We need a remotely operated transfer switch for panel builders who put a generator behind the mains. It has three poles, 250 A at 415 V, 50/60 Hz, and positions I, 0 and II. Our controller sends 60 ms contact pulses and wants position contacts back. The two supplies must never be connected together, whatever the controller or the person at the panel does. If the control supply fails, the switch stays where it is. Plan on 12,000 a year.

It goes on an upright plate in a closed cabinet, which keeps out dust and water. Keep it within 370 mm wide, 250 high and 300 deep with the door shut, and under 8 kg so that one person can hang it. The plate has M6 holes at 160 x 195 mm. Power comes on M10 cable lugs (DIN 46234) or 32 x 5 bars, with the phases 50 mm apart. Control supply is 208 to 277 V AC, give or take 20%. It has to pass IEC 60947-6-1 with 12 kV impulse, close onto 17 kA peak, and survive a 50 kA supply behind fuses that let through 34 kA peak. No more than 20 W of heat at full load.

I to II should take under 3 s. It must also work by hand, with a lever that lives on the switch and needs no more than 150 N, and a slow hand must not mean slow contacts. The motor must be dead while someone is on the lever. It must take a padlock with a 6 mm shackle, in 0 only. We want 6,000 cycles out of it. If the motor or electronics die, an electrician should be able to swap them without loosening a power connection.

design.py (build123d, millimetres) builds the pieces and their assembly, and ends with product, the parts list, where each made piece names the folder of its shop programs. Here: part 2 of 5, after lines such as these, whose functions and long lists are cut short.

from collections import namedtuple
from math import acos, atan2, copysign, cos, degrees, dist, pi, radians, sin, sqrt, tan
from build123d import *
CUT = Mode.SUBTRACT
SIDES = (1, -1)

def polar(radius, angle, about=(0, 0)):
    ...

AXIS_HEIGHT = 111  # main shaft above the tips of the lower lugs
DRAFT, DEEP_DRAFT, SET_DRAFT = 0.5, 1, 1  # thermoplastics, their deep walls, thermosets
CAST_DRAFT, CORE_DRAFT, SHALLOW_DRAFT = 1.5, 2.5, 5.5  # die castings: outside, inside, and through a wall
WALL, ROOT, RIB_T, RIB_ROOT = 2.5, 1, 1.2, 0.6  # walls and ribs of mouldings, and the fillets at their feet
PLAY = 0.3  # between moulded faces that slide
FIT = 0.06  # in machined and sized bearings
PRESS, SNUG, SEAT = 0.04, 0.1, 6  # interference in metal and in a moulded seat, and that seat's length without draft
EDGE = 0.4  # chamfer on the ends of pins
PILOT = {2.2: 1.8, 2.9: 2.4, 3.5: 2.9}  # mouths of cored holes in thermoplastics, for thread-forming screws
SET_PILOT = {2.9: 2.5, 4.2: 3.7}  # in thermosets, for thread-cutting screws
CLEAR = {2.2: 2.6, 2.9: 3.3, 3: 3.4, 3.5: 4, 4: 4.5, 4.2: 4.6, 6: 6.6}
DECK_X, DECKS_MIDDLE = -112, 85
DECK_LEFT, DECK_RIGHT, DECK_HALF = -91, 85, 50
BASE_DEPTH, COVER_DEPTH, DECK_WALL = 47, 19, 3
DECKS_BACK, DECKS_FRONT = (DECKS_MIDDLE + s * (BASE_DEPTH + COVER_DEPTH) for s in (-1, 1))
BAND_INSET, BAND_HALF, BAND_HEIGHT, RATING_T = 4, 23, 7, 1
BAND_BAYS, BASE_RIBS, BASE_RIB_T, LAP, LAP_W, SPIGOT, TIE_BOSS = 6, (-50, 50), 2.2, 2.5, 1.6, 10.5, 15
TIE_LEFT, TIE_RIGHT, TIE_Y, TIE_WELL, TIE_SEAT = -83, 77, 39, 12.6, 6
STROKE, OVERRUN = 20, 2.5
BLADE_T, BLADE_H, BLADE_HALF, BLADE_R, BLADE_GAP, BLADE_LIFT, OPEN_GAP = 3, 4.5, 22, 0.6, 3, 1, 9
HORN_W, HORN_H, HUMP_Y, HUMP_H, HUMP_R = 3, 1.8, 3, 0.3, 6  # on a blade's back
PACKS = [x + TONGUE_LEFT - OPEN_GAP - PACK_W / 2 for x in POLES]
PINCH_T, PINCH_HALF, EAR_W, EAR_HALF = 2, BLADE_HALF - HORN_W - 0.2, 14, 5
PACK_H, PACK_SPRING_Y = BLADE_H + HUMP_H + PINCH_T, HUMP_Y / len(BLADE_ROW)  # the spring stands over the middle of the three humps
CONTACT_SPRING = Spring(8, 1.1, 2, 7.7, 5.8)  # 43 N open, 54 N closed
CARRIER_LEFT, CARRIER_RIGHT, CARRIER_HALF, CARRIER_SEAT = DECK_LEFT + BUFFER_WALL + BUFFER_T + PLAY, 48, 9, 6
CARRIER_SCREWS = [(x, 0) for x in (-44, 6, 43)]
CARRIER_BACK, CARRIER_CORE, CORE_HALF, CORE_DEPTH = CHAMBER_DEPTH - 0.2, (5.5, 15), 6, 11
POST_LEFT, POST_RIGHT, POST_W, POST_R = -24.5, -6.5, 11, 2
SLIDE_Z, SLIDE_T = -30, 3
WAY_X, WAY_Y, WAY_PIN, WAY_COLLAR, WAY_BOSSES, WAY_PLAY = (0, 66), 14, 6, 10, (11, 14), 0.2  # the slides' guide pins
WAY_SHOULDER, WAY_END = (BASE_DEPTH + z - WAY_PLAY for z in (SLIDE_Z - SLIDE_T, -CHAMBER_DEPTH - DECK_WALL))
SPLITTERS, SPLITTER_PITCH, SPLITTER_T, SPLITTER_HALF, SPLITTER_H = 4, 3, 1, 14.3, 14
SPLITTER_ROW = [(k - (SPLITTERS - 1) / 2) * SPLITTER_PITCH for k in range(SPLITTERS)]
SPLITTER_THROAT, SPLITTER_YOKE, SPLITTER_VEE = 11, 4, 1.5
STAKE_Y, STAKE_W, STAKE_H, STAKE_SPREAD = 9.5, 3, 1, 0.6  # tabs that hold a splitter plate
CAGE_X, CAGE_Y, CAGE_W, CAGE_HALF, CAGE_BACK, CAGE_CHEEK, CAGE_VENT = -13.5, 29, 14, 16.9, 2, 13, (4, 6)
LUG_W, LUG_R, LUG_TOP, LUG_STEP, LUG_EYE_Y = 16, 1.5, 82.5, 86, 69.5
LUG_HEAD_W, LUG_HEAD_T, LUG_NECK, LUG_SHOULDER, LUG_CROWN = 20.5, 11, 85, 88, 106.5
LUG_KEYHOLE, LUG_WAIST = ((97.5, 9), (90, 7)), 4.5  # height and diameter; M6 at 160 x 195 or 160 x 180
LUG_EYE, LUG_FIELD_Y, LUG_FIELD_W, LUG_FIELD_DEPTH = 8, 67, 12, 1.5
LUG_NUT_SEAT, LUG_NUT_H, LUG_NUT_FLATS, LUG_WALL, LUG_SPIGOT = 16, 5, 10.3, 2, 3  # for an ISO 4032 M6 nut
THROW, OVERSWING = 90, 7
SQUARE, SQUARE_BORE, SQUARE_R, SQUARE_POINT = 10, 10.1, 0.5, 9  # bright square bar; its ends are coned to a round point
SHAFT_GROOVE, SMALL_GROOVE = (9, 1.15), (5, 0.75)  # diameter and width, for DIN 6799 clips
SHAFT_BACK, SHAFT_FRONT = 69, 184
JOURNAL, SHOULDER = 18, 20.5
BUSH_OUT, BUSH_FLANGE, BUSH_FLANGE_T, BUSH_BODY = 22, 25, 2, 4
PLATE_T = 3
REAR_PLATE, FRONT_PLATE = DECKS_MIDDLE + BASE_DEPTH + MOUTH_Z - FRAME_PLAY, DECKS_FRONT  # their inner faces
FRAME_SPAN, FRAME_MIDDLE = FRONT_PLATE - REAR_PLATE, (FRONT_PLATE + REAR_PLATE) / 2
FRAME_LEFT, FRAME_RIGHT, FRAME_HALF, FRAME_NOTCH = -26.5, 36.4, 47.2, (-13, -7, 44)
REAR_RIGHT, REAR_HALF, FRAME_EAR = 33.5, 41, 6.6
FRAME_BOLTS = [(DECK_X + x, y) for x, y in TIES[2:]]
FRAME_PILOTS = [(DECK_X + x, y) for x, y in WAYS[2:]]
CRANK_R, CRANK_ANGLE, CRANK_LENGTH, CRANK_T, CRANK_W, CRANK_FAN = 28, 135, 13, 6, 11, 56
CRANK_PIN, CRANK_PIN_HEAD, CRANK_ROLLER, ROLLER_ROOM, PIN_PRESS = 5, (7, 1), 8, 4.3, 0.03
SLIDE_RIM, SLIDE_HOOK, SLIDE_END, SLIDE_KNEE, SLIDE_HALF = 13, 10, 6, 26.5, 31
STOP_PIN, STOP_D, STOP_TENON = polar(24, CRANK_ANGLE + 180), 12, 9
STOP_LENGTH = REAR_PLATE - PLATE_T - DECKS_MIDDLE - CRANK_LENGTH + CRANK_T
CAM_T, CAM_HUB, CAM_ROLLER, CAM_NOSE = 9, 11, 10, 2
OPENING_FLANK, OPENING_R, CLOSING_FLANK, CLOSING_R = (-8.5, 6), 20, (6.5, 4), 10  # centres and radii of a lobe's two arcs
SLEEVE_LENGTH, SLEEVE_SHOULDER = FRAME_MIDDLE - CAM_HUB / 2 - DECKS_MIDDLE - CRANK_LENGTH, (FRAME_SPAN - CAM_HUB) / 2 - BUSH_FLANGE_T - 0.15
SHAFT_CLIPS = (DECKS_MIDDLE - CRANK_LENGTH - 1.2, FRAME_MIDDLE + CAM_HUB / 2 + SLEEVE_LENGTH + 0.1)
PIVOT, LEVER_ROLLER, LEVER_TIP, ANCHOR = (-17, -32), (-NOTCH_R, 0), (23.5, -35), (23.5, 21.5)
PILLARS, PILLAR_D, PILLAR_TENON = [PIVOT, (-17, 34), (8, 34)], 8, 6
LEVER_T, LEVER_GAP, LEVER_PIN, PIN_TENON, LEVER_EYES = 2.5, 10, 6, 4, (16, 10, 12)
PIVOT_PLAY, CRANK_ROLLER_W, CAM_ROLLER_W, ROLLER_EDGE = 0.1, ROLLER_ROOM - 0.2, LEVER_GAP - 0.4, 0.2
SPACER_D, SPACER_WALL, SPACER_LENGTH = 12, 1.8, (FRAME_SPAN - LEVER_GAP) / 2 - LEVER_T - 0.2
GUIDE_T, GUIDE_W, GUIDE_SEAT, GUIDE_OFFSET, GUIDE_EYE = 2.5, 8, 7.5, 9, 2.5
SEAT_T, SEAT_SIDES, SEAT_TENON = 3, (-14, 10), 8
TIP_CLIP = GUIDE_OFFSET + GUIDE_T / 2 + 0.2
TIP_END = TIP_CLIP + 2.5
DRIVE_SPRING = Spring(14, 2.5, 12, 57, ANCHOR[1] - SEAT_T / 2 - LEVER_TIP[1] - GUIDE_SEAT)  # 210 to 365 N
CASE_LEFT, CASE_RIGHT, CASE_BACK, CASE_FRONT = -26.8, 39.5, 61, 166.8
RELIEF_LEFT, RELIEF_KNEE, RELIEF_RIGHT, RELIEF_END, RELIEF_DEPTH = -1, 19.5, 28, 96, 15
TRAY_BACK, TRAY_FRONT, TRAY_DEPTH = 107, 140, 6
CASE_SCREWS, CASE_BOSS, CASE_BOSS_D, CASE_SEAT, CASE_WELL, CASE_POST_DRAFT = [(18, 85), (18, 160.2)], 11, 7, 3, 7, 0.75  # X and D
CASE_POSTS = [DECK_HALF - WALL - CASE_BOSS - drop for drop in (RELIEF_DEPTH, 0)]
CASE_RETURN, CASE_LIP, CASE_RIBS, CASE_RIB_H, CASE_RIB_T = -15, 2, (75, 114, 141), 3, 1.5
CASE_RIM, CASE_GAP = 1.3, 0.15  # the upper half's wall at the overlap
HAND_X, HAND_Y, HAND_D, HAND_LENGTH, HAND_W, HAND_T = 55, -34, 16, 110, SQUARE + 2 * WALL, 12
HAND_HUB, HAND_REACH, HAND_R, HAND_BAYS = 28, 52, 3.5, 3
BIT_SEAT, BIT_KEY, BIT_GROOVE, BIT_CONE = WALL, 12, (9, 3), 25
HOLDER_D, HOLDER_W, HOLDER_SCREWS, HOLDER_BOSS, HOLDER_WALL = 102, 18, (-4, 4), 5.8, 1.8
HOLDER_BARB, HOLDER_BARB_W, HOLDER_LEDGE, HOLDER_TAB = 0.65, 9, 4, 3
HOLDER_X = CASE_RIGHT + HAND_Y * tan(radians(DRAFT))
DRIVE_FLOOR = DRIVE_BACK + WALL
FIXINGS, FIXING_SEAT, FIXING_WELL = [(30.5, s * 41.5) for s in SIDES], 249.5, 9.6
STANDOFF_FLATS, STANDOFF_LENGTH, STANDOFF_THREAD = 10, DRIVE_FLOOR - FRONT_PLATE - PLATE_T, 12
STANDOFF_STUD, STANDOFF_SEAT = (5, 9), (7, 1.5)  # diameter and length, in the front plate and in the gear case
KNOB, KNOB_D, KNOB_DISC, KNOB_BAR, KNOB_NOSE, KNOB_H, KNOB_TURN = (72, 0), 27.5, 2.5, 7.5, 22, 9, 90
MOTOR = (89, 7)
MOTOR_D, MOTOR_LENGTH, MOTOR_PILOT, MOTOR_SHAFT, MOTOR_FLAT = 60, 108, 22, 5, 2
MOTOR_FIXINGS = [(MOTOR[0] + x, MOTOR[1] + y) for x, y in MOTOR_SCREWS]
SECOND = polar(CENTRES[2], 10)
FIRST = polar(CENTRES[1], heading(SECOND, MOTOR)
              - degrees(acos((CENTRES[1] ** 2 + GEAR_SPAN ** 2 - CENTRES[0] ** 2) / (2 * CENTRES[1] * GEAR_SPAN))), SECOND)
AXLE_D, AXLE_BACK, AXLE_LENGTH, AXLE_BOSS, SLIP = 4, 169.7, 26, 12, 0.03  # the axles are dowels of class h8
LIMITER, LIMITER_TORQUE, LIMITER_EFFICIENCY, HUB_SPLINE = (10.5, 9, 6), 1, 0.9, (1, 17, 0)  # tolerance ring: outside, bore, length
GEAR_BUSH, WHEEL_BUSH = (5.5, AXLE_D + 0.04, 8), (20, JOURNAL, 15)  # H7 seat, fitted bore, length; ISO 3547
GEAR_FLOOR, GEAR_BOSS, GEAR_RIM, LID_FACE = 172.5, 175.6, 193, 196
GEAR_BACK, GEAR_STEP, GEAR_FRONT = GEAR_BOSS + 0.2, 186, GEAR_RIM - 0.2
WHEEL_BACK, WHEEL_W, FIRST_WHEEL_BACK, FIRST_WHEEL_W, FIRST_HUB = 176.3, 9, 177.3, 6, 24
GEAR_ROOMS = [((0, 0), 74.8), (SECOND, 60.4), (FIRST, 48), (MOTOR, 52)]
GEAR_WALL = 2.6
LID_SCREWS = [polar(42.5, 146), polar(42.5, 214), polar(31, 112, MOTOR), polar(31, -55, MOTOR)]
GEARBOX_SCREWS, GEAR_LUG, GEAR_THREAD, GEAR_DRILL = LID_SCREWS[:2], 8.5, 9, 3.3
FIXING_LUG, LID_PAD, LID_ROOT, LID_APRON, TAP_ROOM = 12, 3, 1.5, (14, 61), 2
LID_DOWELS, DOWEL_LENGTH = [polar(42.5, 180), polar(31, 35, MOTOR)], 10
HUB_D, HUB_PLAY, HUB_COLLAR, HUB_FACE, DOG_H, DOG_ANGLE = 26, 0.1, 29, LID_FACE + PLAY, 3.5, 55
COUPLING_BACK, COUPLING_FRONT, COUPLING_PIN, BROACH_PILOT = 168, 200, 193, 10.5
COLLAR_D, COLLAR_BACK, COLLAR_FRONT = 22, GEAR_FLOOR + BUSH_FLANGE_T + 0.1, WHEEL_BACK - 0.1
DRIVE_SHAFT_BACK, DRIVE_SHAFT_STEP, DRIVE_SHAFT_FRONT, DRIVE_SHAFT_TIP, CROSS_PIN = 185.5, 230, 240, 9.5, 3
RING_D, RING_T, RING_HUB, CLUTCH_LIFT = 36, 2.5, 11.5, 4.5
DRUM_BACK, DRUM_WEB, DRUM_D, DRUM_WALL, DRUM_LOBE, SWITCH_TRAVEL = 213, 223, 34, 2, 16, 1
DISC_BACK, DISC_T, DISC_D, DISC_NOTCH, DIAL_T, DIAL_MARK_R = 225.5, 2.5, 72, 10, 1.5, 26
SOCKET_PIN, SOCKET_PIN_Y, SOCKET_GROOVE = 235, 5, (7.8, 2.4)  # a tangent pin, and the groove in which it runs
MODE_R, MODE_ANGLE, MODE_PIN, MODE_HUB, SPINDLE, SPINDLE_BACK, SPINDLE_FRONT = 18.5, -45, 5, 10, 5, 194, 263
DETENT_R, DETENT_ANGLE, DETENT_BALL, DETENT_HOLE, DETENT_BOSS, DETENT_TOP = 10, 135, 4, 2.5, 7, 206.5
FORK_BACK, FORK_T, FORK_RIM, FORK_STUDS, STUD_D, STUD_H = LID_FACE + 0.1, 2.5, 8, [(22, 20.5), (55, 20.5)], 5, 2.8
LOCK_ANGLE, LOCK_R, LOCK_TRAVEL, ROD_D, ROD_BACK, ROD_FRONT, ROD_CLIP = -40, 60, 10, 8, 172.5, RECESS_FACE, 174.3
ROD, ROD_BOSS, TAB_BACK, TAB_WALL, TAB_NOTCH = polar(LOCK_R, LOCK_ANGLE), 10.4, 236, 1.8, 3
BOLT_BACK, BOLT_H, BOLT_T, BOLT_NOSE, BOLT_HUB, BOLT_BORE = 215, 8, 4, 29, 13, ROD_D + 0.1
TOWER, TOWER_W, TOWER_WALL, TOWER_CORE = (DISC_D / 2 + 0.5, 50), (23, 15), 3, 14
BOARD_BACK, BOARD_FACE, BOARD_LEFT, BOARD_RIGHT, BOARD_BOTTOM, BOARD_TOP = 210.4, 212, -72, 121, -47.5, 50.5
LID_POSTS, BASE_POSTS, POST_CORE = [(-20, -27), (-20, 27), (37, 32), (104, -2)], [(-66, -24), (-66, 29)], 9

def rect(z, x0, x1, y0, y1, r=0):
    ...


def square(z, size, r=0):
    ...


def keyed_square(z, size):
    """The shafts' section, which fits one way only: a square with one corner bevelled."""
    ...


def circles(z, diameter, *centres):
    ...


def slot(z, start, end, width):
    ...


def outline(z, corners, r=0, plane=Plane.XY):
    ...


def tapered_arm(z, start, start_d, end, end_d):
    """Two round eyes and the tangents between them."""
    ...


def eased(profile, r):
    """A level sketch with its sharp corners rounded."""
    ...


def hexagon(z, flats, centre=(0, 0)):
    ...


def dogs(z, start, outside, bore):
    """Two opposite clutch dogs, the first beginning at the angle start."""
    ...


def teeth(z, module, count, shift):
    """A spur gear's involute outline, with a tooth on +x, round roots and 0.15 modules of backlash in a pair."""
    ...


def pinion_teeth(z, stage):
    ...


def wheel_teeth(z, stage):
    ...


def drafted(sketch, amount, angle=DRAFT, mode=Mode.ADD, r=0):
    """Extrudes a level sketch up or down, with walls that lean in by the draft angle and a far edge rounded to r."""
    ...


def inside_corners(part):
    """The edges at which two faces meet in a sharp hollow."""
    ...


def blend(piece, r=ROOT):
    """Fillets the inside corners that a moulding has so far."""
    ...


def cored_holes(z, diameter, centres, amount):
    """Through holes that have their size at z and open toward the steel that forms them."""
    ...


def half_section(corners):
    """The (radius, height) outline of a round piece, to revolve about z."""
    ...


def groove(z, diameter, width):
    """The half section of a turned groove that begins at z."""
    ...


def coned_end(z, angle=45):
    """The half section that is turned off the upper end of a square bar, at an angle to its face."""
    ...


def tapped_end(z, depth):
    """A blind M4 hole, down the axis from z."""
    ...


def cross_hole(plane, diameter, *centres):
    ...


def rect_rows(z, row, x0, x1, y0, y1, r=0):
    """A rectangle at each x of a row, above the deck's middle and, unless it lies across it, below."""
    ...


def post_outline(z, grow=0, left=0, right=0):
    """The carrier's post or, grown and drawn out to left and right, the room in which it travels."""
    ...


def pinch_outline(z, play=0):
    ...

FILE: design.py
def make_blade():
    """Three stand on edge in a pack, with their contact faces at y = 0. The middle one is turned end for end.

    The pinch plate lies between their horns and on their three humps, so that each blade takes a third of the spring.
    """
    horn = BLADE_HALF - HORN_W
    blank = rect(0, -BLADE_HALF, BLADE_HALF, 0, BLADE_H + HORN_H) - rect(0, -horn, horn, BLADE_H, 2 * BLADE_H)
    hump = circles(0, 2 * HUMP_R, (HUMP_Y, BLADE_H + HUMP_H - HUMP_R)) & rect(0, -horn, horn, BLADE_H / 2, 2 * BLADE_H)
    with BuildPart() as blade:
        extrude(eased(blank + hump, BLADE_R), BLADE_T / 2, both=True)
    return blade.part


def make_pinch_plate():
    """Soft steel behind each pack. At 34 kA peak a pole's two packs pull together with 245 N, which leaves 40 N on each of its 12 contacts."""
    with BuildPart() as plate:
        extrude(pinch_outline(0), PINCH_T)
    return plate.part


def carrier_bar(z):
    return rect(z, CARRIER_LEFT, CARRIER_RIGHT, -CARRIER_HALF, CARRIER_HALF, 1.5)


def carrier_half(way):
    """Half a contact carrier, about the deck's joint at z = 0, with pockets for three packs of blades and their springs."""
    face, (near, far) = way * BLADE_GAP / 2, CARRIER_CORE
    with BuildPart() as half:
        drafted(carrier_bar(face), way * CARRIER_BACK - face, SET_DRAFT, r=ROOT)
        for x in PACKS:
            drafted(Pos(x, 0) * pinch_outline(face, 0.25), way * (PACK_H + BLADE_LIFT), SET_DRAFT, CUT)
        wells = circles(face, CONTACT_SPRING.outside + 0.8, *[(x, way * PACK_SPRING_Y) for x in PACKS])
        drafted(wells, way * (PACK_H + CONTACT_SPRING.fitted), SET_DRAFT, CUT)
        for x, _ in CARRIER_SCREWS[:2]:
            for s in SIDES:
                drafted(rect(face, x + s * near, x + s * far, -CORE_HALF, CORE_HALF, 1.5), way * CORE_DEPTH, SET_DRAFT, CUT, ROOT)
    return half.part


def make_carrier():
    """Its post, behind the middle pole, keys into the slide."""
    end = SLIDE_Z - SLIDE_T - ROOT
    with BuildPart() as carrier:
        add(carrier_half(-1))
        drafted(post_outline(-CARRIER_BACK), end + CARRIER_BACK, r=RIB_ROOT)
        fillet(inside_corners(carrier.part).group_by(Axis.Z)[0], ROOT)
        drafted(post_outline(end, -DECK_WALL), CORE_DEPTH, SET_DRAFT, CUT, ROOT)
        drafted(circles(-BLADE_GAP / 2, SET_PILOT[2.9], *CARRIER_SCREWS), -9.5, mode=CUT)
    return carrier.part


def make_carrier_cap():
    with BuildPart() as cap:
        add(carrier_half(1))
        cored_holes(CARRIER_SEAT, CLEAR[2.9], CARRIER_SCREWS, -CARRIER_SEAT)
        drafted(circles(CARRIER_BACK, 6.4, *CARRIER_SCREWS), CARRIER_SEAT - CARRIER_BACK, SET_DRAFT, CUT)
    return cap.part


def make_carrier_strip():
    """Each blade rests on it when open, and lifts 0.5 mm off it onto the tongues. Its keys locate carrier and cap."""
    near, half = CARRIER_CORE[0] + 0.1, CORE_HALF - 0.1
    with BuildPart() as strip:
        drafted(carrier_bar(-BLADE_GAP / 2), BLADE_GAP, SET_DRAFT)
        for way in SIDES:
            for (x, _), s in zip(CARRIER_SCREWS[:2], (-1, 1)):
                drafted(rect(way * BLADE_GAP / 2, x + s * near, x + s * (near + DECK_WALL), -half, half, 1.4), way * LAP, SET_DRAFT)
        cored_holes(-BLADE_GAP / 2, CLEAR[2.9], CARRIER_SCREWS, BLADE_GAP)
    return strip.part


def staked_tab(x, root, way, width, grip):
    """A flat tenon that leaves y = root, passes a plate and is spread behind it."""
    face, half = root + way * grip, width / 2
    side = [(half, root), (half, face), (half + STAKE_SPREAD, face), (half + STAKE_SPREAD, face + way * STAKE_H)]
    return outline(0, ([(x + u, y) for u, y in side] + [(x - u, y) for u, y in reversed(side)])[::way])


def splitter_outline():
    """A U that straddles the blades, with a vee that draws the arc in."""
    right = [(SPLITTER_HALF, 0), (SPLITTER_HALF, SPLITTER_H), (SPLITTER_THROAT, SPLITTER_H), (SPLITTER_THROAT, SPLITTER_YOKE),
             (SPLITTER_VEE, SPLITTER_YOKE)]
    return outline(0, right + [(0, SPLITTER_YOKE - SPLITTER_VEE)] + [(-x, y) for x, y in reversed(right)], 0.5)


def make_splitter_plate():
    with BuildPart() as plate:
        extrude(splitter_outline(), SPLITTER_T / 2, both=True)
        for s in SIDES:
            extrude(staked_tab(s * STAKE_Y, 0, -1, STAKE_W, CAGE_BACK), SPLITTER_T / 2, both=True)
    return plate.part


def cage_block():
    with BuildPart() as block:
        drafted(rect(SPLITTER_H, -CAGE_W / 2, CAGE_W / 2, -CAGE_HALF, CAGE_HALF), -SPLITTER_H - CAGE_BACK)
    return block.part


def make_splitter_cage():
    """Two grooved cheeks on a vented back, at z = 0, through which the plates are staked."""
    half, tab, (vent_x, vent_y) = SPLITTER_T / 2 + 0.1, STAKE_W / 2 + 0.1, CAGE_VENT
    with BuildPart() as cage:
        add(cage_block())
        drafted(rect(SPLITTER_H, -CAGE_W, CAGE_W, -CAGE_CHEEK, CAGE_CHEEK), -SPLITTER_H, SET_DRAFT, CUT)
        drafted(rect_rows(0, SPLITTER_ROW, -half, half, -SPLITTER_HALF - 0.1, SPLITTER_HALF + 0.1), SPLITTER_H, -DRAFT, CUT)
        extrude(rect_rows(0, SPLITTER_ROW, -half, half, STAKE_Y - tab, STAKE_Y + tab), -CAGE_BACK, mode=CUT)
        drafted(rect(0, -vent_x, vent_x, -vent_y, vent_y, 1), -CAGE_BACK, -SET_DRAFT, CUT)
    return cage.part


def make_slide():
    """Links a carrier to its crank. The window gives 45 degrees of free play; the arc holds the deck open.

    Its tail runs between four guide pins, which take the crank's couple, so that the carrier's post is only pushed and pulled.
    """
    pin_x, pin_y = polar(CRANK_R, CRANK_ANGLE)
    track, tail = CRANK_ROLLER / 2 + 0.05, WAY_Y - (WAY_PIN + WAY_PLAY) / 2
    closing, inner = -pin_x + CRANK_ROLLER / 2 - STROKE, CRANK_R + track
    top, right, hook = inner + SLIDE_RIM, closing + SLIDE_HOOK, pin_y - CRANK_ROLLER / 2
    left, jamb = DECK_X + POST_LEFT - SLIDE_END, DECK_X + WAY_X[1] + WAY_PIN / 2 + OVERRUN
    horn = polar(inner, CRANK_ANGLE + THROW + OVERSWING + 1)[0]
    web = [(left, tail), (left, -tail), (jamb, -tail), (jamb, -SLIDE_KNEE), (jamb + SLIDE_HALF - SLIDE_KNEE, -SLIDE_HALF), (horn, -SLIDE_HALF),
           (horn, hook), (right, hook), (right, top - SLIDE_HOOK), (closing, top), (jamb + top - SLIDE_KNEE, top), (jamb, SLIDE_KNEE), (jamb, tail)]
    with BuildPart() as slide:
        with BuildSketch(mode=Mode.PRIVATE) as blank:
            Polygon(*web, align=None)
            fillet([blank.vertices().sort_by_distance((jamb, s * tail))[0] for s in SIDES], WAY_PIN / 2)
            add(circles(0, 2 * inner) & rect(0, -top, closing - track, -top, top), mode=CUT)
            add(rect(0, pin_x - track, closing, 0, inner, CRANK_ROLLER / 2 - 0.5), mode=CUT)
        extrude(eased(blank.sketch, SLIDE_T / 2), SLIDE_T)
        extrude(rect(0, DECK_X + POST_LEFT, DECK_X + POST_RIGHT, -POST_W / 2 - PLAY, POST_W / 2 + PLAY, SLIDE_T / 2), SLIDE_T, mode=CUT)
    return slide.part


def make_guide_pin():
    """Stands in both deck bases; its collar keeps the two slides apart."""
    with BuildPart() as pin:
        extrude(circles(0, WAY_PIN - PIVOT_PLAY), WAY_END, both=True)
        chamfer(pin.edges().filter_by(GeomType.CIRCLE), EDGE)
        extrude(circles(0, WAY_COLLAR), WAY_SHOULDER, both=True)
        blend(pin, ROOT / 2)
    return pin.part


def lug_washer(z):
    """What a screw's head covers in either eye of the keyhole."""
    return tapered_arm(z, *[size for y, diameter in LUG_KEYHOLE for size in ((0, y), diameter + 2 * LUG_WALL)])


def make_mounting_lug():
    """Open toward the mounting plate, which is z = 0; its y is Y."""
    half, head, foot, bolt, eye = LUG_W / 2, LUG_HEAD_W / 2, BAND_HALF + 0.1, (0, TIE_Y), (0, LUG_EYE_Y)
    side = [(head, LUG_CROWN), (head, LUG_SHOULDER), (half, LUG_NECK), (half, foot)]
    field, low, thin = LUG_FIELD_Y - LUG_FIELD_W / 2, DECKS_BACK - LUG_FIELD_DEPTH - WALL, LUG_HEAD_T - WALL
    step = [(LUG_TOP, DECKS_BACK), (LUG_STEP, LUG_HEAD_T), (AXIS_HEIGHT, LUG_HEAD_T), (AXIS_HEIGHT, DECKS_BACK)]
    roof = [(field - 2 * LUG_WALL, LUG_NUT_SEAT), (field - LUG_WALL / 2, low), (LUG_TOP - LUG_WALL / 2, low),
            (LUG_STEP - LUG_WALL, thin), (AXIS_HEIGHT, thin), (AXIS_HEIGHT, LUG_NUT_SEAT)]
    keyhole = slot(LUG_HEAD_T, *[(0, y) for y, _ in LUG_KEYHOLE], LUG_WAIST) + [circles(LUG_HEAD_T, d, (0, y)) for y, d in LUG_KEYHOLE]
    with BuildSketch() as plan:
        with BuildLine():
            Polyline(*side, *[(-x, y) for x, y in reversed(side)])
            ThreePointArc((-head, LUG_CROWN), (0, AXIS_HEIGHT), (head, LUG_CROWN))
        make_face()
    with BuildPart() as hollow:
        drafted(eased(offset(plan.sketch, -LUG_WALL, mode=Mode.PRIVATE), ROOT), LUG_NUT_SEAT)
        extrude(outline(0, roof, plane=Plane.YZ), head, both=True, mode=CUT)
    with BuildPart() as lug:
        drafted(eased(plan.sketch, LUG_WALL), DECKS_BACK, r=LUG_R)
        extrude(outline(0, step, plane=Plane.YZ), head, both=True, mode=CUT)
        drafted(slot(DECKS_BACK, (0, LUG_FIELD_Y), (0, LUG_STEP), LUG_FIELD_W), -LUG_FIELD_DEPTH, 3, CUT, RIB_ROOT)
        add(hollow.part, mode=CUT)
        # a tube takes the screw's pressure, and a hexagon holds the through-bolt's nut
        drafted(lug_washer(LUG_HEAD_T), -LUG_HEAD_T)
        drafted(hexagon(LUG_NUT_SEAT, LUG_W - LUG_WALL, bolt), -LUG_NUT_H)
        blend(lug, RIB_ROOT)
        drafted(hexagon(LUG_NUT_SEAT - LUG_NUT_H, LUG_NUT_FLATS, bolt), LUG_NUT_H, mode=CUT)
        drafted(circles(DECKS_BACK, TIE_WELL - PLAY, bolt), LUG_SPIGOT)
        drafted(circles(DECKS_BACK, LUG_EYE, eye), -DECKS_BACK, mode=CUT)
        drafted(lug_washer(LUG_HEAD_T), DECKS_BACK, -DRAFT, CUT)
        drafted(keyhole, -LUG_HEAD_T, mode=CUT)
        cored_holes(LUG_NUT_SEAT, CLEAR[6], [bolt], DECKS_BACK + LUG_SPIGOT - LUG_NUT_SEAT)
    return lug.part


# ---------------------------------------------------------------- snap mechanism
def frame_holes():
    """What both frame plates have: the bush's seat, and holes for the through-bolts and the tenons of pillars and spring seat."""
    (x, y), long, wide = ANCHOR, SEAT_TENON / 2 + 0.1, SEAT_T / 2 + 0.1
    tenons = circles(0, PILLAR_TENON, *PILLARS) + rect(0, x - long, x + long, y - wide, y + wide)
    return circles(0, BUSH_OUT) + circles(0, CLEAR[6], *FRAME_BOLTS) + tenons


def make_front_plate():
    """The right-hand through-bolts clamp its two ears on the front deck."""
    notch_left, notch_right, notch = FRAME_NOTCH
    ear_left, ear_inner = FRAME_BOLTS[0][0] - FRAME_EAR, BAND_HALF + 1
    upper = [(FRAME_RIGHT, FRAME_HALF), (notch_right, FRAME_HALF), (notch_right, notch), (notch_left, notch), (notch_left, FRAME_HALF),
             (ear_left, FRAME_HALF), (ear_left, ear_inner), (FRAME_LEFT, ear_inner)]
    with BuildPart() as plate:
        with BuildSketch(mode=Mode.PRIVATE) as blank:
            Polygon(*upper, *[(x, -y) for x, y in reversed(upper)], align=None)
            fillet([v for v in blank.vertices() if not notch_left - 1 < v.X < notch_right + 1], 5)
        extrude(eased(blank.sketch, PLATE_T / 2), PLATE_T)
        extrude(circles(0, STANDOFF_STUD[0] + PIVOT_PLAY, *FIXINGS), PLATE_T, mode=CUT)
        extrude(frame_holes(), PLATE_T, mode=CUT)
    return plate.part


def make_rear_plate():
    """Stands clear of the front deck's base; two of the slides' guide pins pilot it there."""
    left, ear, tip = FRAME_BOLTS[0][0] - FRAME_EAR, TIE_Y + FRAME_EAR, FRAME_PILOTS[0][0] - FRAME_EAR
    upper = [(REAR_RIGHT, REAR_HALF), (FRAME_NOTCH[1], REAR_HALF), (FRAME_NOTCH[0], ear), (left, ear),
             (left, WAY_Y + FRAME_EAR + left - tip), (tip, WAY_Y + FRAME_EAR)]
    with BuildPart() as plate:
        extrude(outline(0, upper + [(x, -y) for x, y in reversed(upper)], PLATE_T / 2), PLATE_T)
        extrude(frame_holes(), PLATE_T, mode=CUT)
        extrude(circles(0, STOP_TENON, STOP_PIN) + circles(0, WAY_PIN, *FRAME_PILOTS), PLATE_T, mode=CUT)
    return plate.part


def make_standoff():
    """A nut on its M5 stud draws its shoulder, z = 0, onto the front plate. Its spigot locates the gear case."""
    top = STANDOFF_LENGTH + STANDOFF_SEAT[1] - 0.2
    with BuildPart() as standoff:
        extrude(circles(0, STANDOFF_SEAT[0] - PIVOT_PLAY), top)
        extrude(circles(0, STANDOFF_STUD[0]), -STANDOFF_STUD[1])
        rims = standoff.edges().filter_by(GeomType.CIRCLE).sort_by(Axis.Z)
        chamfer([rims[0], rims[-1]], EDGE)
        extrude(Rot(0, 0, 90) * hexagon(0, STANDOFF_FLATS), STANDOFF_LENGTH)
        tapped_end(top, STANDOFF_THREAD)
    return standoff.part


def riveted_end(shoulder, way, diameter, tenon, grip):
    """Half section of a shoulder, a tenon through a plate, and the head that is spun over it."""
    face = shoulder + way * grip
    return [(diameter / 2, shoulder), (tenon / 2, shoulder), (tenon / 2, face), (tenon / 2 + 0.8, face),
            (tenon / 2 + 0.4, face + way * 0.9), (0, face + way * 0.9)]


def make_pillar():
    ends = [riveted_end(z, way, PILLAR_D - PIVOT_PLAY, PILLAR_TENON, PLATE_T) for z, way in ((0, -1), (FRAME_SPAN, 1))]
    with BuildPart() as pillar:
        revolve(half_section(ends[0][::-1] + ends[1]), Axis.Z)
    return pillar.part


def make_stop_pin():
    with BuildPart() as pin:
        revolve(half_section([(0, -STOP_LENGTH), (STOP_D / 2, -STOP_LENGTH)] + riveted_end(0, 1, STOP_D, STOP_TENON, PLATE_T)), Axis.Z)
        chamfer(pin.edges().filter_by(GeomType.CIRCLE).sort_by(Axis.Z)[0], EDGE)
    return pin.part


def make_roller_pin():
    ends = [riveted_end(s * LEVER_GAP / 2, s, LEVER_PIN - FIT, PIN_TENON, LEVER_T) for s in SIDES]
    with BuildPart() as pin:
        revolve(half_section(ends[1][::-1] + ends[0]), Axis.Z)
    return pin.part


def make_tip_pin():
    with BuildPart() as pin:
        extrude(circles(0, LEVER_PIN - PIVOT_PLAY), TIP_END, both=True)
        chamfer(pin.edges().filter_by(GeomType.CIRCLE), EDGE)
        for z in (TIP_CLIP, -TIP_CLIP - SMALL_GROOVE[1]):
            revolve(groove(z, *SMALL_GROOVE), Axis.Z, mode=CUT)
    return pin.part


def make_bush():
    """Oil-filled bronze; the flange stands on z = 0. Pressing it in closes its bore to the journal's size."""
    with BuildPart() as bush:
        extrude(circles(0, BUSH_FLANGE), BUSH_FLANGE_T)
        extrude(circles(0, BUSH_OUT + PRESS), -BUSH_BODY)
        chamfer(bush.edges().sort_by(Axis.Z)[0], 0.3)
        extrude(circles(0, JOURNAL + PRESS), BUSH_BODY, both=True, mode=CUT)
    return bush.part


def make_main_shaft():
    length = SHAFT_FRONT - SHAFT_BACK
    with BuildPart() as shaft:
        extrude(keyed_square(0, SQUARE), length)
        for d in SHAFT_CLIPS:
            revolve(groove(d - SHAFT_BACK, *SHAFT_GROOVE), Axis.Z, mode=CUT)
        revolve(coned_end(length), Axis.Z, mode=CUT)
    return shaft.part


def make_spring_cam():
    """Four lobes: the notches between them are the positions, their crests the dead centres, 54 degrees from 0.

    On opening, the springs have 9 degrees of run-up and give 6 N m when the crank picks up the slide.
    """
    lobe = circles(0, 2 * OPENING_R, OPENING_FLANK) & circles(0, 2 * CLOSING_R, CLOSING_FLANK) & rect(0, 0, OPENING_R, 0, OPENING_R)
    with BuildPart() as cam:
        with BuildSketch(mode=Mode.PRIVATE) as lobes:
            add(lobe)
            mirror(about=Plane.XZ)
            mirror(about=Plane.YZ)
        extrude(eased(lobes.sketch, CAM_NOSE), CAM_T / 2, both=True)
        extrude(circles(0, JOURNAL), CAM_HUB / 2, both=True)
        extrude(keyed_square(0, SQUARE_BORE), CAM_HUB, both=True, mode=CUT)
    return cam.part


def make_shaft_sleeve(stock=0):
    with BuildPart() as sleeve:
        extrude(circles(0, JOURNAL - FIT + stock), SLEEVE_LENGTH)
        chamfer(sleeve.edges().sort_by(Axis.Z)[-1], 0.3 + stock / 2)
        extrude(circles(0, SHOULDER), SLEEVE_SHOULDER)
        extrude(square(0, SQUARE_BORE, SQUARE_R), SLEEVE_LENGTH, mode=CUT)
    return sleeve.part


def make_crank():
    """Buffer and springs end the throw. The edges of its fan meet the stop pin only if the shaft is forced on past I or II."""
    arm = CRANK_LENGTH - CRANK_T
    fan = circles(arm, CRANK_FAN) - [Rot(0, 0, s * OVERSWING) * rect(arm, -CRANK_FAN, STOP_D / 2, -CRANK_FAN, CRANK_FAN) for s in SIDES]
    with BuildPart() as crank:
        extrude(eased(fan + circles(arm, CRANK_W, (CRANK_R, 0)) + circles(arm, SHOULDER + 3), 1), CRANK_T)
        extrude(circles(0, SHOULDER), arm)
        extrude(Rot(0, 0, -CRANK_ANGLE) * square(0, SQUARE_BORE, SQUARE_R), CRANK_LENGTH, mode=CUT)
        extrude(circles(arm, CRANK_PIN, (CRANK_R, 0)), CRANK_T, mode=CUT)
    return crank.part


def make_crank_pin():
    with BuildPart() as pin:
        extrude(circles(-CRANK_T, CRANK_PIN + PIN_PRESS), CRANK_T + ROLLER_ROOM)
        extrude(circles(ROLLER_ROOM, CRANK_PIN_HEAD[0]), CRANK_PIN_HEAD[1])
        rims = pin.edges().filter_by(GeomType.CIRCLE).sort_by(Axis.Z)
        chamfer([rims[0], rims[-1]], EDGE)
    return pin.part


def roller(outside, bore, length):
    with BuildPart() as ring:
        extrude(circles(0, outside), length / 2, both=True)
        chamfer(ring.edges().filter_by(GeomType.CIRCLE), ROLLER_EDGE)
        extrude(circles(0, bore), length, both=True, mode=CUT)
    return ring.part


def make_crank_roller():
    return roller(CRANK_ROLLER, CRANK_PIN + PIVOT_PLAY, CRANK_ROLLER_W)


def make_cam_roller():
    return roller(CAM_ROLLER, LEVER_PIN, CAM_ROLLER_W)


def make_lever_plate():
    """A bell crank, built about its pivot."""
    centres = [(x - PIVOT[0], y - PIVOT[1]) for x, y in (PIVOT, LEVER_ROLLER, LEVER_TIP)]
    upright, level = (tapered_arm(0, centres[0], LEVER_EYES[0], centre, eye) for centre, eye in zip(centres[1:], LEVER_EYES[1:]))
    with BuildPart() as plate:
        extrude(eased(upright + level, 10), LEVER_T)
        for centre, hole in zip(centres, (PILLAR_D, PIN_TENON, LEVER_PIN)):
            extrude(circles(0, hole, centre), LEVER_T, mode=CUT)
    return plate.part


def make_lever_spacer():
    return sleeve(SPACER_D, SPACER_D - 2 * SPACER_WALL, SPACER_LENGTH)


def make_spring_guide():
    """It reaches through the free spring and the seat. A keeper pin in its eye holds the pack shut until the frame is riveted."""
    half, end = DRIVE_SPRING.outside / 2, GUIDE_SEAT + DRIVE_SPRING.free + SEAT_T
    blank = rect(0, -half, half, -5, GUIDE_SEAT) + rect(0, -GUIDE_W / 2, GUIDE_W / 2, 0, end) - slot(0, (0, 0), (0, -half), LEVER_PIN + 0.2)
    with BuildPart() as guide:
        extrude(eased(blank, GUIDE_T / 2), GUIDE_T / 2, both=True)
        extrude(circles(0, GUIDE_EYE, (0, ANCHOR[1] - LEVER_TIP[1] + SEAT_T / 2)), GUIDE_T, both=True, mode=CUT)
    return guide.part


def seat_outline():
    windows = rect_rows(0, [0], -GUIDE_W / 2 - 0.2, GUIDE_W / 2 + 0.2, GUIDE_OFFSET - SEAT_T / 2, GUIDE_OFFSET + SEAT_T / 2)
    return rect(0, *SEAT_SIDES, -FRAME_SPAN / 2, FRAME_SPAN / 2, SEAT_T / 2) - windows


def make_spring_seat():
    """A bridge staked between the frame plates. Both drive springs bear on it, and their guides slide through it."""
    with BuildPart() as seat:
        extrude(seat_outline(), SEAT_T / 2, both=True)
        for s in SIDES:
            extrude(staked_tab(0, s * FRAME_SPAN / 2, s, SEAT_TENON, PLATE_T), SEAT_T / 2, both=True)
    return seat.part


def case_block(way):
    with BuildPart() as block:
        drafted(rect(0, CASE_LEFT, CASE_RIGHT, -CASE_FRONT, -CASE_BACK, 1), way * DECK_HALF)
    return block.part


def case_room(z, wall):
    """The room in the mechanism case, which is open toward the decks and the drive."""
    plate = FRONT_PLATE + PLATE_T + 1.2
    corners = [(CASE_LEFT - 5, CASE_BACK + wall), (CASE_RIGHT - wall, CASE_BACK + wall), (CASE_RIGHT - wall, CASE_FRONT + 5),
               (CASE_RETURN, CASE_FRONT + 5), (CASE_RETURN, CASE_FRONT - wall), (CASE_LEFT + wall, CASE_FRONT - wall),
               (CASE_LEFT + wall, plate), (CASE_LEFT - 5, plate)]
    with BuildSketch(Plane.XY.offset(z), mode=Mode.PRIVATE) as room:
        Polygon(*[(x, -d) for x, d in reversed(corners)], align=None)
        fillet([room.vertices().sort_by_distance((x, -d))[0] for x, d in (corners[1], corners[5])], 1.5 * ROOT)
    return room.sketch


def case_lap(wall, height):
    """What lies inside the rounded step at which the two halves overlap."""
    with BuildPart() as lap:
        extrude(rect(0, 2 * CASE_LEFT, 2 * CASE_RIGHT, -2 * CASE_FRONT, 0), -WALL)
        drafted(eased(case_room(0, wall), ROOT), height, r=RIB_ROOT)
        blend(lap, RIB_ROOT)
    return lap.part


def case_half(way):
    """Half of the mechanism case, from the joint at z = 0. Its y is -D."""
    roof, wall, rib = way * (DECK_HALF - WALL), CASE_RIGHT - WALL, CASE_RIB_T / 2
    left, right, level = FRAME_NOTCH
    seat, cheek = way * (level + 0.2), PLATE_T / 2 + PLAY
    # a saddle sits in the front plate's notch, with a cheek on either side of the plate
    saddle = rect_rows(seat, [0], left, right + 4, cheek, cheek + 2 * rib) + rect(seat, right - 2 * (PLAY + rib), right - 2 * PLAY, -cheek, cheek)
    saddle = Pos(0, -FRONT_PLATE - PLATE_T / 2) * saddle
    with BuildPart() as half:
        add(case_block(way))
        drafted(case_room(0, WALL), roof, mode=CUT, r=ROOT)
        for d in CASE_RIBS:
            drafted(rect(way * 2 * CASE_LIP, wall - CASE_RIB_H, wall + 1, -d - rib, -d + rib), roof - way * CASE_LIP * 1.5, -DRAFT)
        drafted(eased(saddle, EDGE), roof - seat, -DRAFT)
        blend(half, RIB_ROOT)
    return half.part


def make_upper_case():
    roof, screws = DECK_HALF - WALL, [(x, -d) for x, d in CASE_SCREWS]
    slope = (RELIEF_KNEE - RELIEF_LEFT) / (RELIEF_END - CASE_BACK)

    def relief(z, wall, back):
        left = RELIEF_LEFT - wall * sqrt(1 + slope ** 2)
        ends = (back, RELIEF_END + wall)
        return outline(z, [(left + slope * (d - CASE_BACK), -d) for d in ends] + [(RELIEF_RIGHT + wall, -d) for d in reversed(ends)], ROOT)

    with BuildPart() as case:
        add(case_half(1))
        drafted(relief(roof, WALL, CASE_BACK + 0.7), -RELIEF_DEPTH)
        drafted(rect(roof, RELIEF_LEFT - WALL, RELIEF_RIGHT + WALL, WALL - TRAY_BACK, -TRAY_FRONT - WALL, 3), -TRAY_DEPTH, r=2 * ROOT)
        for screw, foot in zip(screws, CASE_POSTS):
            drafted(circles(foot, CASE_BOSS_D, screw), CASE_BOSS + 0.5, -DRAFT)
        blend(case, RIB_ROOT)
        drafted(relief(DECK_HALF, 0, CASE_BACK - WALL), -RELIEF_DEPTH, mode=CUT, r=RIB_ROOT)
        drafted(rect(DECK_HALF, RELIEF_LEFT, RELIEF_RIGHT, -TRAY_BACK, -TRAY_FRONT, ROOT), -TRAY_DEPTH, 1, CUT, RIB_ROOT)
        for screw, foot in zip(screws, CASE_POSTS):
            drafted(circles(foot, PILOT[3.5], screw), CASE_BOSS, mode=CUT)
        add(case_lap(CASE_RIM, CASE_LIP + CASE_GAP), mode=CUT)
    return case.part


def make_lower_case():
    """Its lip enters the upper case; two hollow posts reach up to that one's bosses."""
    floor = WALL - DECK_HALF
    with BuildPart() as case:
        add(case_half(-1))
        for (x, d), top in zip(CASE_SCREWS, CASE_POSTS):
            drafted(circles(top, CASE_WELL + 2.6, (x, -d)), floor - top, -CASE_POST_DRAFT)
        blend(case, RIB_ROOT)
        rim = rect(0, CASE_LEFT, CASE_RIGHT, -CASE_FRONT, -CASE_BACK, 1) - case_room(0, WALL)
        add(extrude(rim, 2 * CASE_LIP, mode=Mode.PRIVATE) & case_lap(CASE_RIM + CASE_GAP, CASE_LIP))
        for (x, d), top in zip(CASE_SCREWS, CASE_POSTS):
            drafted(circles(top - CASE_SEAT, CASE_WELL, (x, -d)), CASE_SEAT - top - DECK_HALF, -CASE_POST_DRAFT, CUT)
            cored_holes(top, CLEAR[3.5], [(x, -d)], -CASE_SEAT)
        holes = cross_hole(Plane.YZ.offset(CASE_RIGHT), CLEAR[2.9], *[(-HOLDER_D - d, HAND_Y) for d in HOLDER_SCREWS])
        extrude(holes, -2 * WALL, mode=CUT)
    return case.part


def make_hand_lever():
    """Built about its bit, with the outer face at z = 0; the ribbed underside faces the switch."""
    clip, half, end = HOLDER_D - HAND_D, HAND_W / 2 - WALL, (HAND_LENGTH - HAND_W / 2, 0)
    pad = HOLDER_SCREWS[1] + HOLDER_BOSS / 2 + 2 * PLAY  # the short bay locates on the holder's bosses
    first, notch = SQUARE / 2 + WALL, HOLDER_BARB_W / 2 + ROOT
    pitch = (clip - pad - first) / HAND_BAYS
    bays = [(first + k * pitch, first + (k + 1) * pitch - RIB_T) for k in range(HAND_BAYS)] + [(clip - pad, clip + pad)]
    last = circles(HAND_T, 2 * half, end) + rect(HAND_T, clip + pad + RIB_T, end[0], -half, half)
    with BuildPart() as lever:
        drafted(square(HAND_T, HAND_W, HAND_R + RIB_ROOT) + slot(HAND_T, (SQUARE / 4, 0), end, HAND_W), -HAND_T, r=HAND_R)
        drafted(square(HAND_T, SQUARE + 2 * WALL, HAND_R), HAND_HUB - HAND_T, r=RIB_ROOT)
        for bay in [rect(HAND_T, x0, x1, -half, half) for x0, x1 in bays] + [last]:
            drafted(eased(bay, ROOT), WALL - HAND_T, mode=CUT, r=RIB_ROOT)
        # a ledge on each flank for the holder's barbs
        drafted(rect_rows(HOLDER_LEDGE, [clip], -notch, notch, HAND_W / 2 - HOLDER_BARB - 0.1, HAND_W, ROOT), -HOLDER_LEDGE, -3, CUT)
        with Locations((0, 0, BIT_SEAT)):
            add(make_lever_bit(), mode=CUT)
    return lever.part


def make_lever_bit():
    """The groove keys it in the hand lever."""
    with BuildPart() as bit:
        extrude(square(0, SQUARE, SQUARE_R), HAND_REACH - BIT_SEAT)
        revolve(groove(BIT_KEY, *BIT_GROOVE), Axis.Z, mode=CUT)
        revolve(coned_end(HAND_REACH - BIT_SEAT, BIT_CONE), Axis.Z, mode=CUT)
    return bit.part


def holder_windows():
    """Under the barbs, at the level of their ledges."""
    half = HOLDER_BARB_W / 2 + RIB_ROOT
    return rect_rows(HAND_X - HOLDER_X - HOLDER_LEDGE, [0], -half, half, HAND_W / 2 - WALL, HAND_W / 2 + 0.2, RIB_ROOT)

def make_lever_holder():
    """A clip with its back at z = 0 and the lever along x. The lever snaps in with 35 N; 15 N on a jaw's end lets it go."""
    outer, jaw, half = HAND_X - HOLDER_X, HAND_W / 2, HOLDER_W / 2
    ledge, seat, top, screws = outer - HOLDER_LEDGE, outer - WALL, outer + HOLDER_TAB, [(x, 0) for x in HOLDER_SCREWS]
    barb = [(jaw + PLAY, ledge), (jaw - HOLDER_BARB, ledge), (jaw - HOLDER_BARB, ledge + 0.8), (jaw + PLAY, outer)]
    with BuildPart() as holder:
        drafted(rect(0, -half, half, -jaw - HOLDER_WALL, jaw + HOLDER_WALL, 0.8), top)
        drafted(rect(HOLDER_WALL, -HOLDER_W, HOLDER_W, -jaw, jaw), top, -DRAFT, CUT)
        drafted(circles(HOLDER_WALL, HOLDER_BOSS, *screws), seat - HOLDER_WALL, r=EDGE)
        blend(holder, ROOT)
        drafted(circles(0, PILOT[2.9], *screws), seat, mode=CUT)
        for s in SIDES:
            extrude(outline(0, [(s * y, z) for y, z in barb], plane=Plane.YZ), HOLDER_BARB_W / 2, both=True)
        drafted(holder_windows(), -ledge, -DRAFT, CUT)
    return holder.part


# ---------------------------------------------------------------- gearbox and clutch
def gear_rooms(z, wall=0):
    return Sketch() + [circles(z, room + 2 * wall, centre) for centre, room in GEAR_ROOMS]


def gear_case_casting(stock=0):
    """The tray before its seats are machined; its back, where the motor seats, is z = 0."""
    rim, floor = GEAR_RIM + stock - DRIVE_FLOOR, GEAR_FLOOR - DRIVE_FLOOR
    plan = gear_rooms(rim, GEAR_WALL) + circles(rim, GEAR_LUG, *LID_SCREWS, *LID_DOWELS) + circles(rim, FIXING_LUG, *FIXINGS)
    plan += slot(rim, (0, 0), FIXINGS[1], 4)
    with BuildPart() as casting:
        drafted(eased(plan, 2.5), -rim - stock, CAST_DRAFT)
        drafted(eased(gear_rooms(rim), 5), floor - rim, CORE_DRAFT, CUT, ROOT)
        drafted(circles(1, AXLE_BOSS, FIRST, SECOND), GEAR_BOSS - DRIVE_FLOOR - 1, 2 * SHALLOW_DRAFT)
        fillet(casting.edges(Select.NEW), ROOT)
    return casting.part


def make_gear_case():
    rim = GEAR_RIM - DRIVE_FLOOR
    with BuildPart() as case:
        add(gear_case_casting())
        for diameter, centres in ((BUSH_OUT, [(0, 0)]), (MOTOR_PILOT, [MOTOR]), (AXLE_D - PIN_PRESS, [FIRST, SECOND, *LID_DOWELS]),
                                  (CLEAR[4], FIXINGS + MOTOR_FIXINGS), (GEAR_DRILL, LID_SCREWS)):
            extrude(circles(0, diameter, *centres), rim, mode=CUT)
        extrude(circles(0, STANDOFF_SEAT[0], *FIXINGS), STANDOFF_SEAT[1], mode=CUT)
        # M4
        extrude(circles(rim, 4, *LID_SCREWS), -GEAR_THREAD, mode=CUT)
        extrude(circles(0, 4, *GEARBOX_SCREWS), GEAR_THREAD, mode=CUT)
    return case.part


def lock_rect(z, r0, r1, width, r=0):
    """A rectangle that lies along the lock bolt's radius."""
    return Rot(0, 0, LOCK_ANGLE) * rect(z, r0, r1, -width / 2, width / 2, r)


def tower_plan(z, grow=0):
    """Widest toward the lock disc, where the bolt bears."""
    side = [(r + s * grow, width / 2 + grow) for r, width, s in zip(TOWER, TOWER_W, (-1, 1))]
    return Rot(0, 0, LOCK_ANGLE) * outline(z, [(r, -y) for r, y in side] + side[::-1], TOWER_WALL + grow / 3)


def gear_lid_casting():
    """Carries the fork's studs, the board's posts and the slotted tower that backs the lock bolt."""
    face, post, tower = (d - GEAR_RIM for d in (LID_FACE, BOARD_BACK, BOLT_BACK + BOLT_H + LOCK_TRAVEL - 2))
    apron = rect(0, *LID_APRON, FIXINGS[1][1] - FIXING_LUG / 2, 0, 4)
    plan = gear_rooms(0, GEAR_WALL) + circles(0, GEAR_LUG, *LID_SCREWS, *LID_DOWELS) + circles(0, FIXING_LUG, FIXINGS[0]) + apron
    pad = outline(1, [(-12, -20), (-12, -35), (12, -35), (22, -45.5), (34.5, -45.5), (36, -38), (49, -29), (49, -19.5), (46, -16.5),
                      (42, -16.5), (39, -20)], 2)
    with BuildPart() as casting:
        drafted(eased(plan, 2.5), face, 2 * CAST_DRAFT)
        drafted(circles(1, 8, *LID_POSTS), post - 1, CAST_DRAFT)
        drafted(tower_plan(1), tower - 1, 1)
        # a pad spreads the tower's load, and with a boss carries the spacer tubes
        drafted(pad + circles(1, GEAR_LUG, FIXINGS[0]), face + LID_PAD - 1, 2 * CAST_DRAFT)
        blend(casting, LID_ROOT)
        drafted(circles(face, STUD_D, *FORK_STUDS), STUD_H, 2 * CAST_DRAFT)
        drafted(lock_rect(BOLT_BACK - 1.5 - GEAR_RIM, BOLT_NOSE, LOCK_R, BOLT_T + 0.4), tower, -CORE_DRAFT, CUT)
        fillet(inside_corners(casting.part).group_by(Axis.Z)[-1], 2 * ROOT)
        drafted(tower_plan(0, -TOWER_WALL), TOWER_CORE, 3, CUT, ROOT)
        drafted(circles(0, 4.5, *LID_POSTS), POST_CORE, 3.5, CUT)
        drafted(circles(face, CLEAR[4] + 0.6, *LID_SCREWS), -face, SHALLOW_DRAFT, CUT)
    return casting.part


def detent_holes():
    return [polar(DETENT_R, DETENT_ANGLE - turn, KNOB) for turn in (0, KNOB_TURN)]


def make_gear_lid():
    with BuildPart() as lid:
        add(gear_lid_casting())
        for diameter, centres in ((HUB_D, [(0, 0)]), (MODE_HUB, [KNOB]), (DETENT_HOLE, detent_holes()), (ROD_D + 0.2, [ROD]),
                                  (AXLE_D + SLIP, [FIRST, SECOND, *LID_DOWELS]), (CLEAR[4], FIXINGS), (3, FORK_STUDS + LID_POSTS)):
            extrude(circles(0, diameter, *centres), BOARD_BACK - GEAR_RIM, mode=CUT)
    return lid.part


def motor_shaft_section(z, grow=0):
    with BuildSketch(Plane.XY.offset(z), mode=Mode.PRIVATE) as sketch:
        Circle((MOTOR_SHAFT + grow) / 2)
        with Locations((MOTOR_FLAT + grow / 2, 0)):
            Rectangle(2, MOTOR_SHAFT, align=(Align.MIN, Align.CENTER), mode=CUT)
    return sketch.sketch


def make_motor_pinion():
    """The flat drives it; retaining compound keeps it on the shaft."""
    with BuildPart() as pinion:
        extrude(pinion_teeth(0, 0), FIRST_WHEEL_W + 2)
        extrude(motor_shaft_section(0, FIT), FIRST_WHEEL_W + 2, mode=CUT)
    return pinion.part


def web_recess(face, depth, inner, outer):
    """The half section of the hollow between a wheel's hub and its rim."""
    lean = abs(depth) / 4
    corners = [(inner - lean, face - depth), (outer + lean, face - depth), (outer - lean, face + depth), (inner + lean, face + depth)]
    return outline(0, corners, ROOT, Plane.XZ)


def make_first_wheel():
    """Acetal, moulded over a splined hub."""
    with BuildPart() as wheel:
        extrude(wheel_teeth(0, 0), FIRST_WHEEL_W)
        for face, way in ((0, 1), (FIRST_WHEEL_W, -1)):
            revolve(web_recess(face, way * 1.5, FIRST_HUB / 2, 18), Axis.Z, mode=CUT)
        extrude(teeth(0, *HUB_SPLINE), FIRST_WHEEL_W, mode=CUT)
    return wheel.part


def make_wheel_hub():
    """Drives the first pinion through a tolerance ring, which slips when the main shaft is blocked. Its lip keeps the ring in."""
    lip = GEAR_BACK - FIRST_WHEEL_BACK
    with BuildPart() as hub:
        extrude(teeth(lip, *HUB_SPLINE), FIRST_WHEEL_W - lip)
        extrude(circles(0, LIMITER[0]), FIRST_WHEEL_W, mode=CUT)
        extrude(circles(0, LIMITER[1] + 0.2), lip, mode=CUT)
    return hub.part


def make_first_pinion():
    journal = FIRST_WHEEL_BACK + FIRST_WHEEL_W - GEAR_BACK
    with BuildPart() as pinion:
        extrude(circles(0, LIMITER[1]), journal)
        extrude(pinion_teeth(journal, 1), GEAR_FRONT - GEAR_BACK - journal)
        extrude(circles(0, GEAR_BUSH[0]), GEAR_FRONT - GEAR_BACK, mode=CUT)
    return pinion.part


def make_second_gear():
    with BuildPart() as gear:
        extrude(pinion_teeth(0, 2), GEAR_STEP - GEAR_BACK)
        extrude(wheel_teeth(GEAR_STEP - GEAR_BACK, 1), GEAR_FRONT - GEAR_STEP)
        extrude(circles(0, GEAR_BUSH[0]), GEAR_FRONT - GEAR_BACK, mode=CUT)
    return gear.part


def output_wheel_blank(bore):
    hub = HUB_FACE - WHEEL_BACK
    with BuildPart() as blank:
        extrude(wheel_teeth(0, 2), WHEEL_W)
        extrude(circles(0, HUB_COLLAR), hub)
        extrude(dogs(hub, 0, HUB_COLLAR, bore), DOG_H)
        extrude(circles(0, bore), hub, mode=CUT)
        for face, way in ((0, 1), (WHEEL_W, -1)):
            revolve(web_recess(face, way * 2, HUB_COLLAR / 2 + 2, 28.5), Axis.Z, mode=CUT)
    return blank.part


def make_output_wheel():
    """Runs free on the coupling; its hub turns in the lid and ends in two dogs."""
    with BuildPart() as wheel:
        add(output_wheel_blank(WHEEL_BUSH[0]))
        revolve(groove(GEAR_FRONT - WHEEL_BACK, HUB_D - HUB_PLAY, HUB_FACE + DOG_H - GEAR_FRONT), Axis.Z, mode=CUT)
    return wheel.part


def make_coupling():
    """Pinned to the drive shaft; its rear half slips over the main shaft only if drive and switch stand in the same position."""
    length = COUPLING_FRONT - COUPLING_BACK
    with BuildPart() as coupling:
        extrude(circles(0, JOURNAL - FIT), length)
        chamfer(coupling.edges().filter_by(GeomType.CIRCLE), EDGE)
        extrude(circles(COLLAR_BACK - COUPLING_BACK, COLLAR_D), COLLAR_FRONT - COLLAR_BACK)
        extrude(circles(0, BROACH_PILOT), length, mode=CUT)
        extrude(keyed_square(0, SQUARE_BORE), length, mode=CUT)
        extrude(cross_hole(Plane.XZ, CROSS_PIN, (0, COUPLING_PIN - COUPLING_BACK)), JOURNAL, both=True, mode=CUT)
    return coupling.part


def make_drive_shaft():
    """Its round tip is the socket's journal."""
    length, (root, width) = DRIVE_SHAFT_FRONT - DRIVE_SHAFT_BACK, SOCKET_GROOVE
    with BuildPart() as shaft:
        extrude(keyed_square(0, SQUARE), DRIVE_SHAFT_STEP - DRIVE_SHAFT_BACK)
        extrude(circles(0, DRIVE_SHAFT_TIP - FIT), length)
        chamfer(shaft.edges().sort_by(Axis.Z)[-1], ROLLER_EDGE)
        revolve(groove(SOCKET_PIN - width / 2 - DRIVE_SHAFT_BACK, root, width), Axis.Z, mode=CUT)
        extrude(cross_hole(Plane.XZ, CROSS_PIN, (0, COUPLING_PIN - DRIVE_SHAFT_BACK)), SQUARE, both=True, mode=CUT)
    return shaft.part


def make_dog_ring():
    with BuildPart() as ring:
        extrude(circles(0, RING_D), RING_T)
        extrude(circles(0, JOURNAL + 0.5), RING_HUB)
        extrude(dogs(0, DOG_ANGLE + 0.2, HUB_D - HUB_PLAY, WHEEL_BUSH[0]), -DOG_H)
        extrude(square(0, SQUARE_BORE + FIT, SQUARE_R), RING_HUB, mode=CUT)
    return ring.part


def make_cam_drum():
    """Its one lobe works the three position switches. The clutch spring seats behind its web, the socket hub in front of it."""
    length, web, lobe = DISC_BACK - DRUM_BACK, DRUM_WEB - DRUM_BACK, (0, (DRUM_D - DRUM_LOBE) / 2 + PLAY + SWITCH_TRAVEL)
    with BuildPart() as drum:
        drafted(circles(0, DRUM_D), length, 1)
        drafted(circles(0, DRUM_LOBE, lobe), length, 1)
        blend(drum, 3 * ROOT)
        for face, depth in ((0, web - WALL), (length, web - length)):
            drafted(circles(face, DRUM_D - 2 * DRUM_WALL), depth, 1, CUT, ROOT)
        drafted(square(web - WALL, SQUARE + 2 * DRUM_WALL, DRUM_WALL + SQUARE_R), WALL - SEAT, 1)
        blend(drum, RIB_ROOT)
        extrude(keyed_square(0, SQUARE - SNUG), length, mode=CUT)
    return drum.part


def dial_pegs():
    return [polar(20, LOCK_ANGLE + s * 120) for s in SIDES]
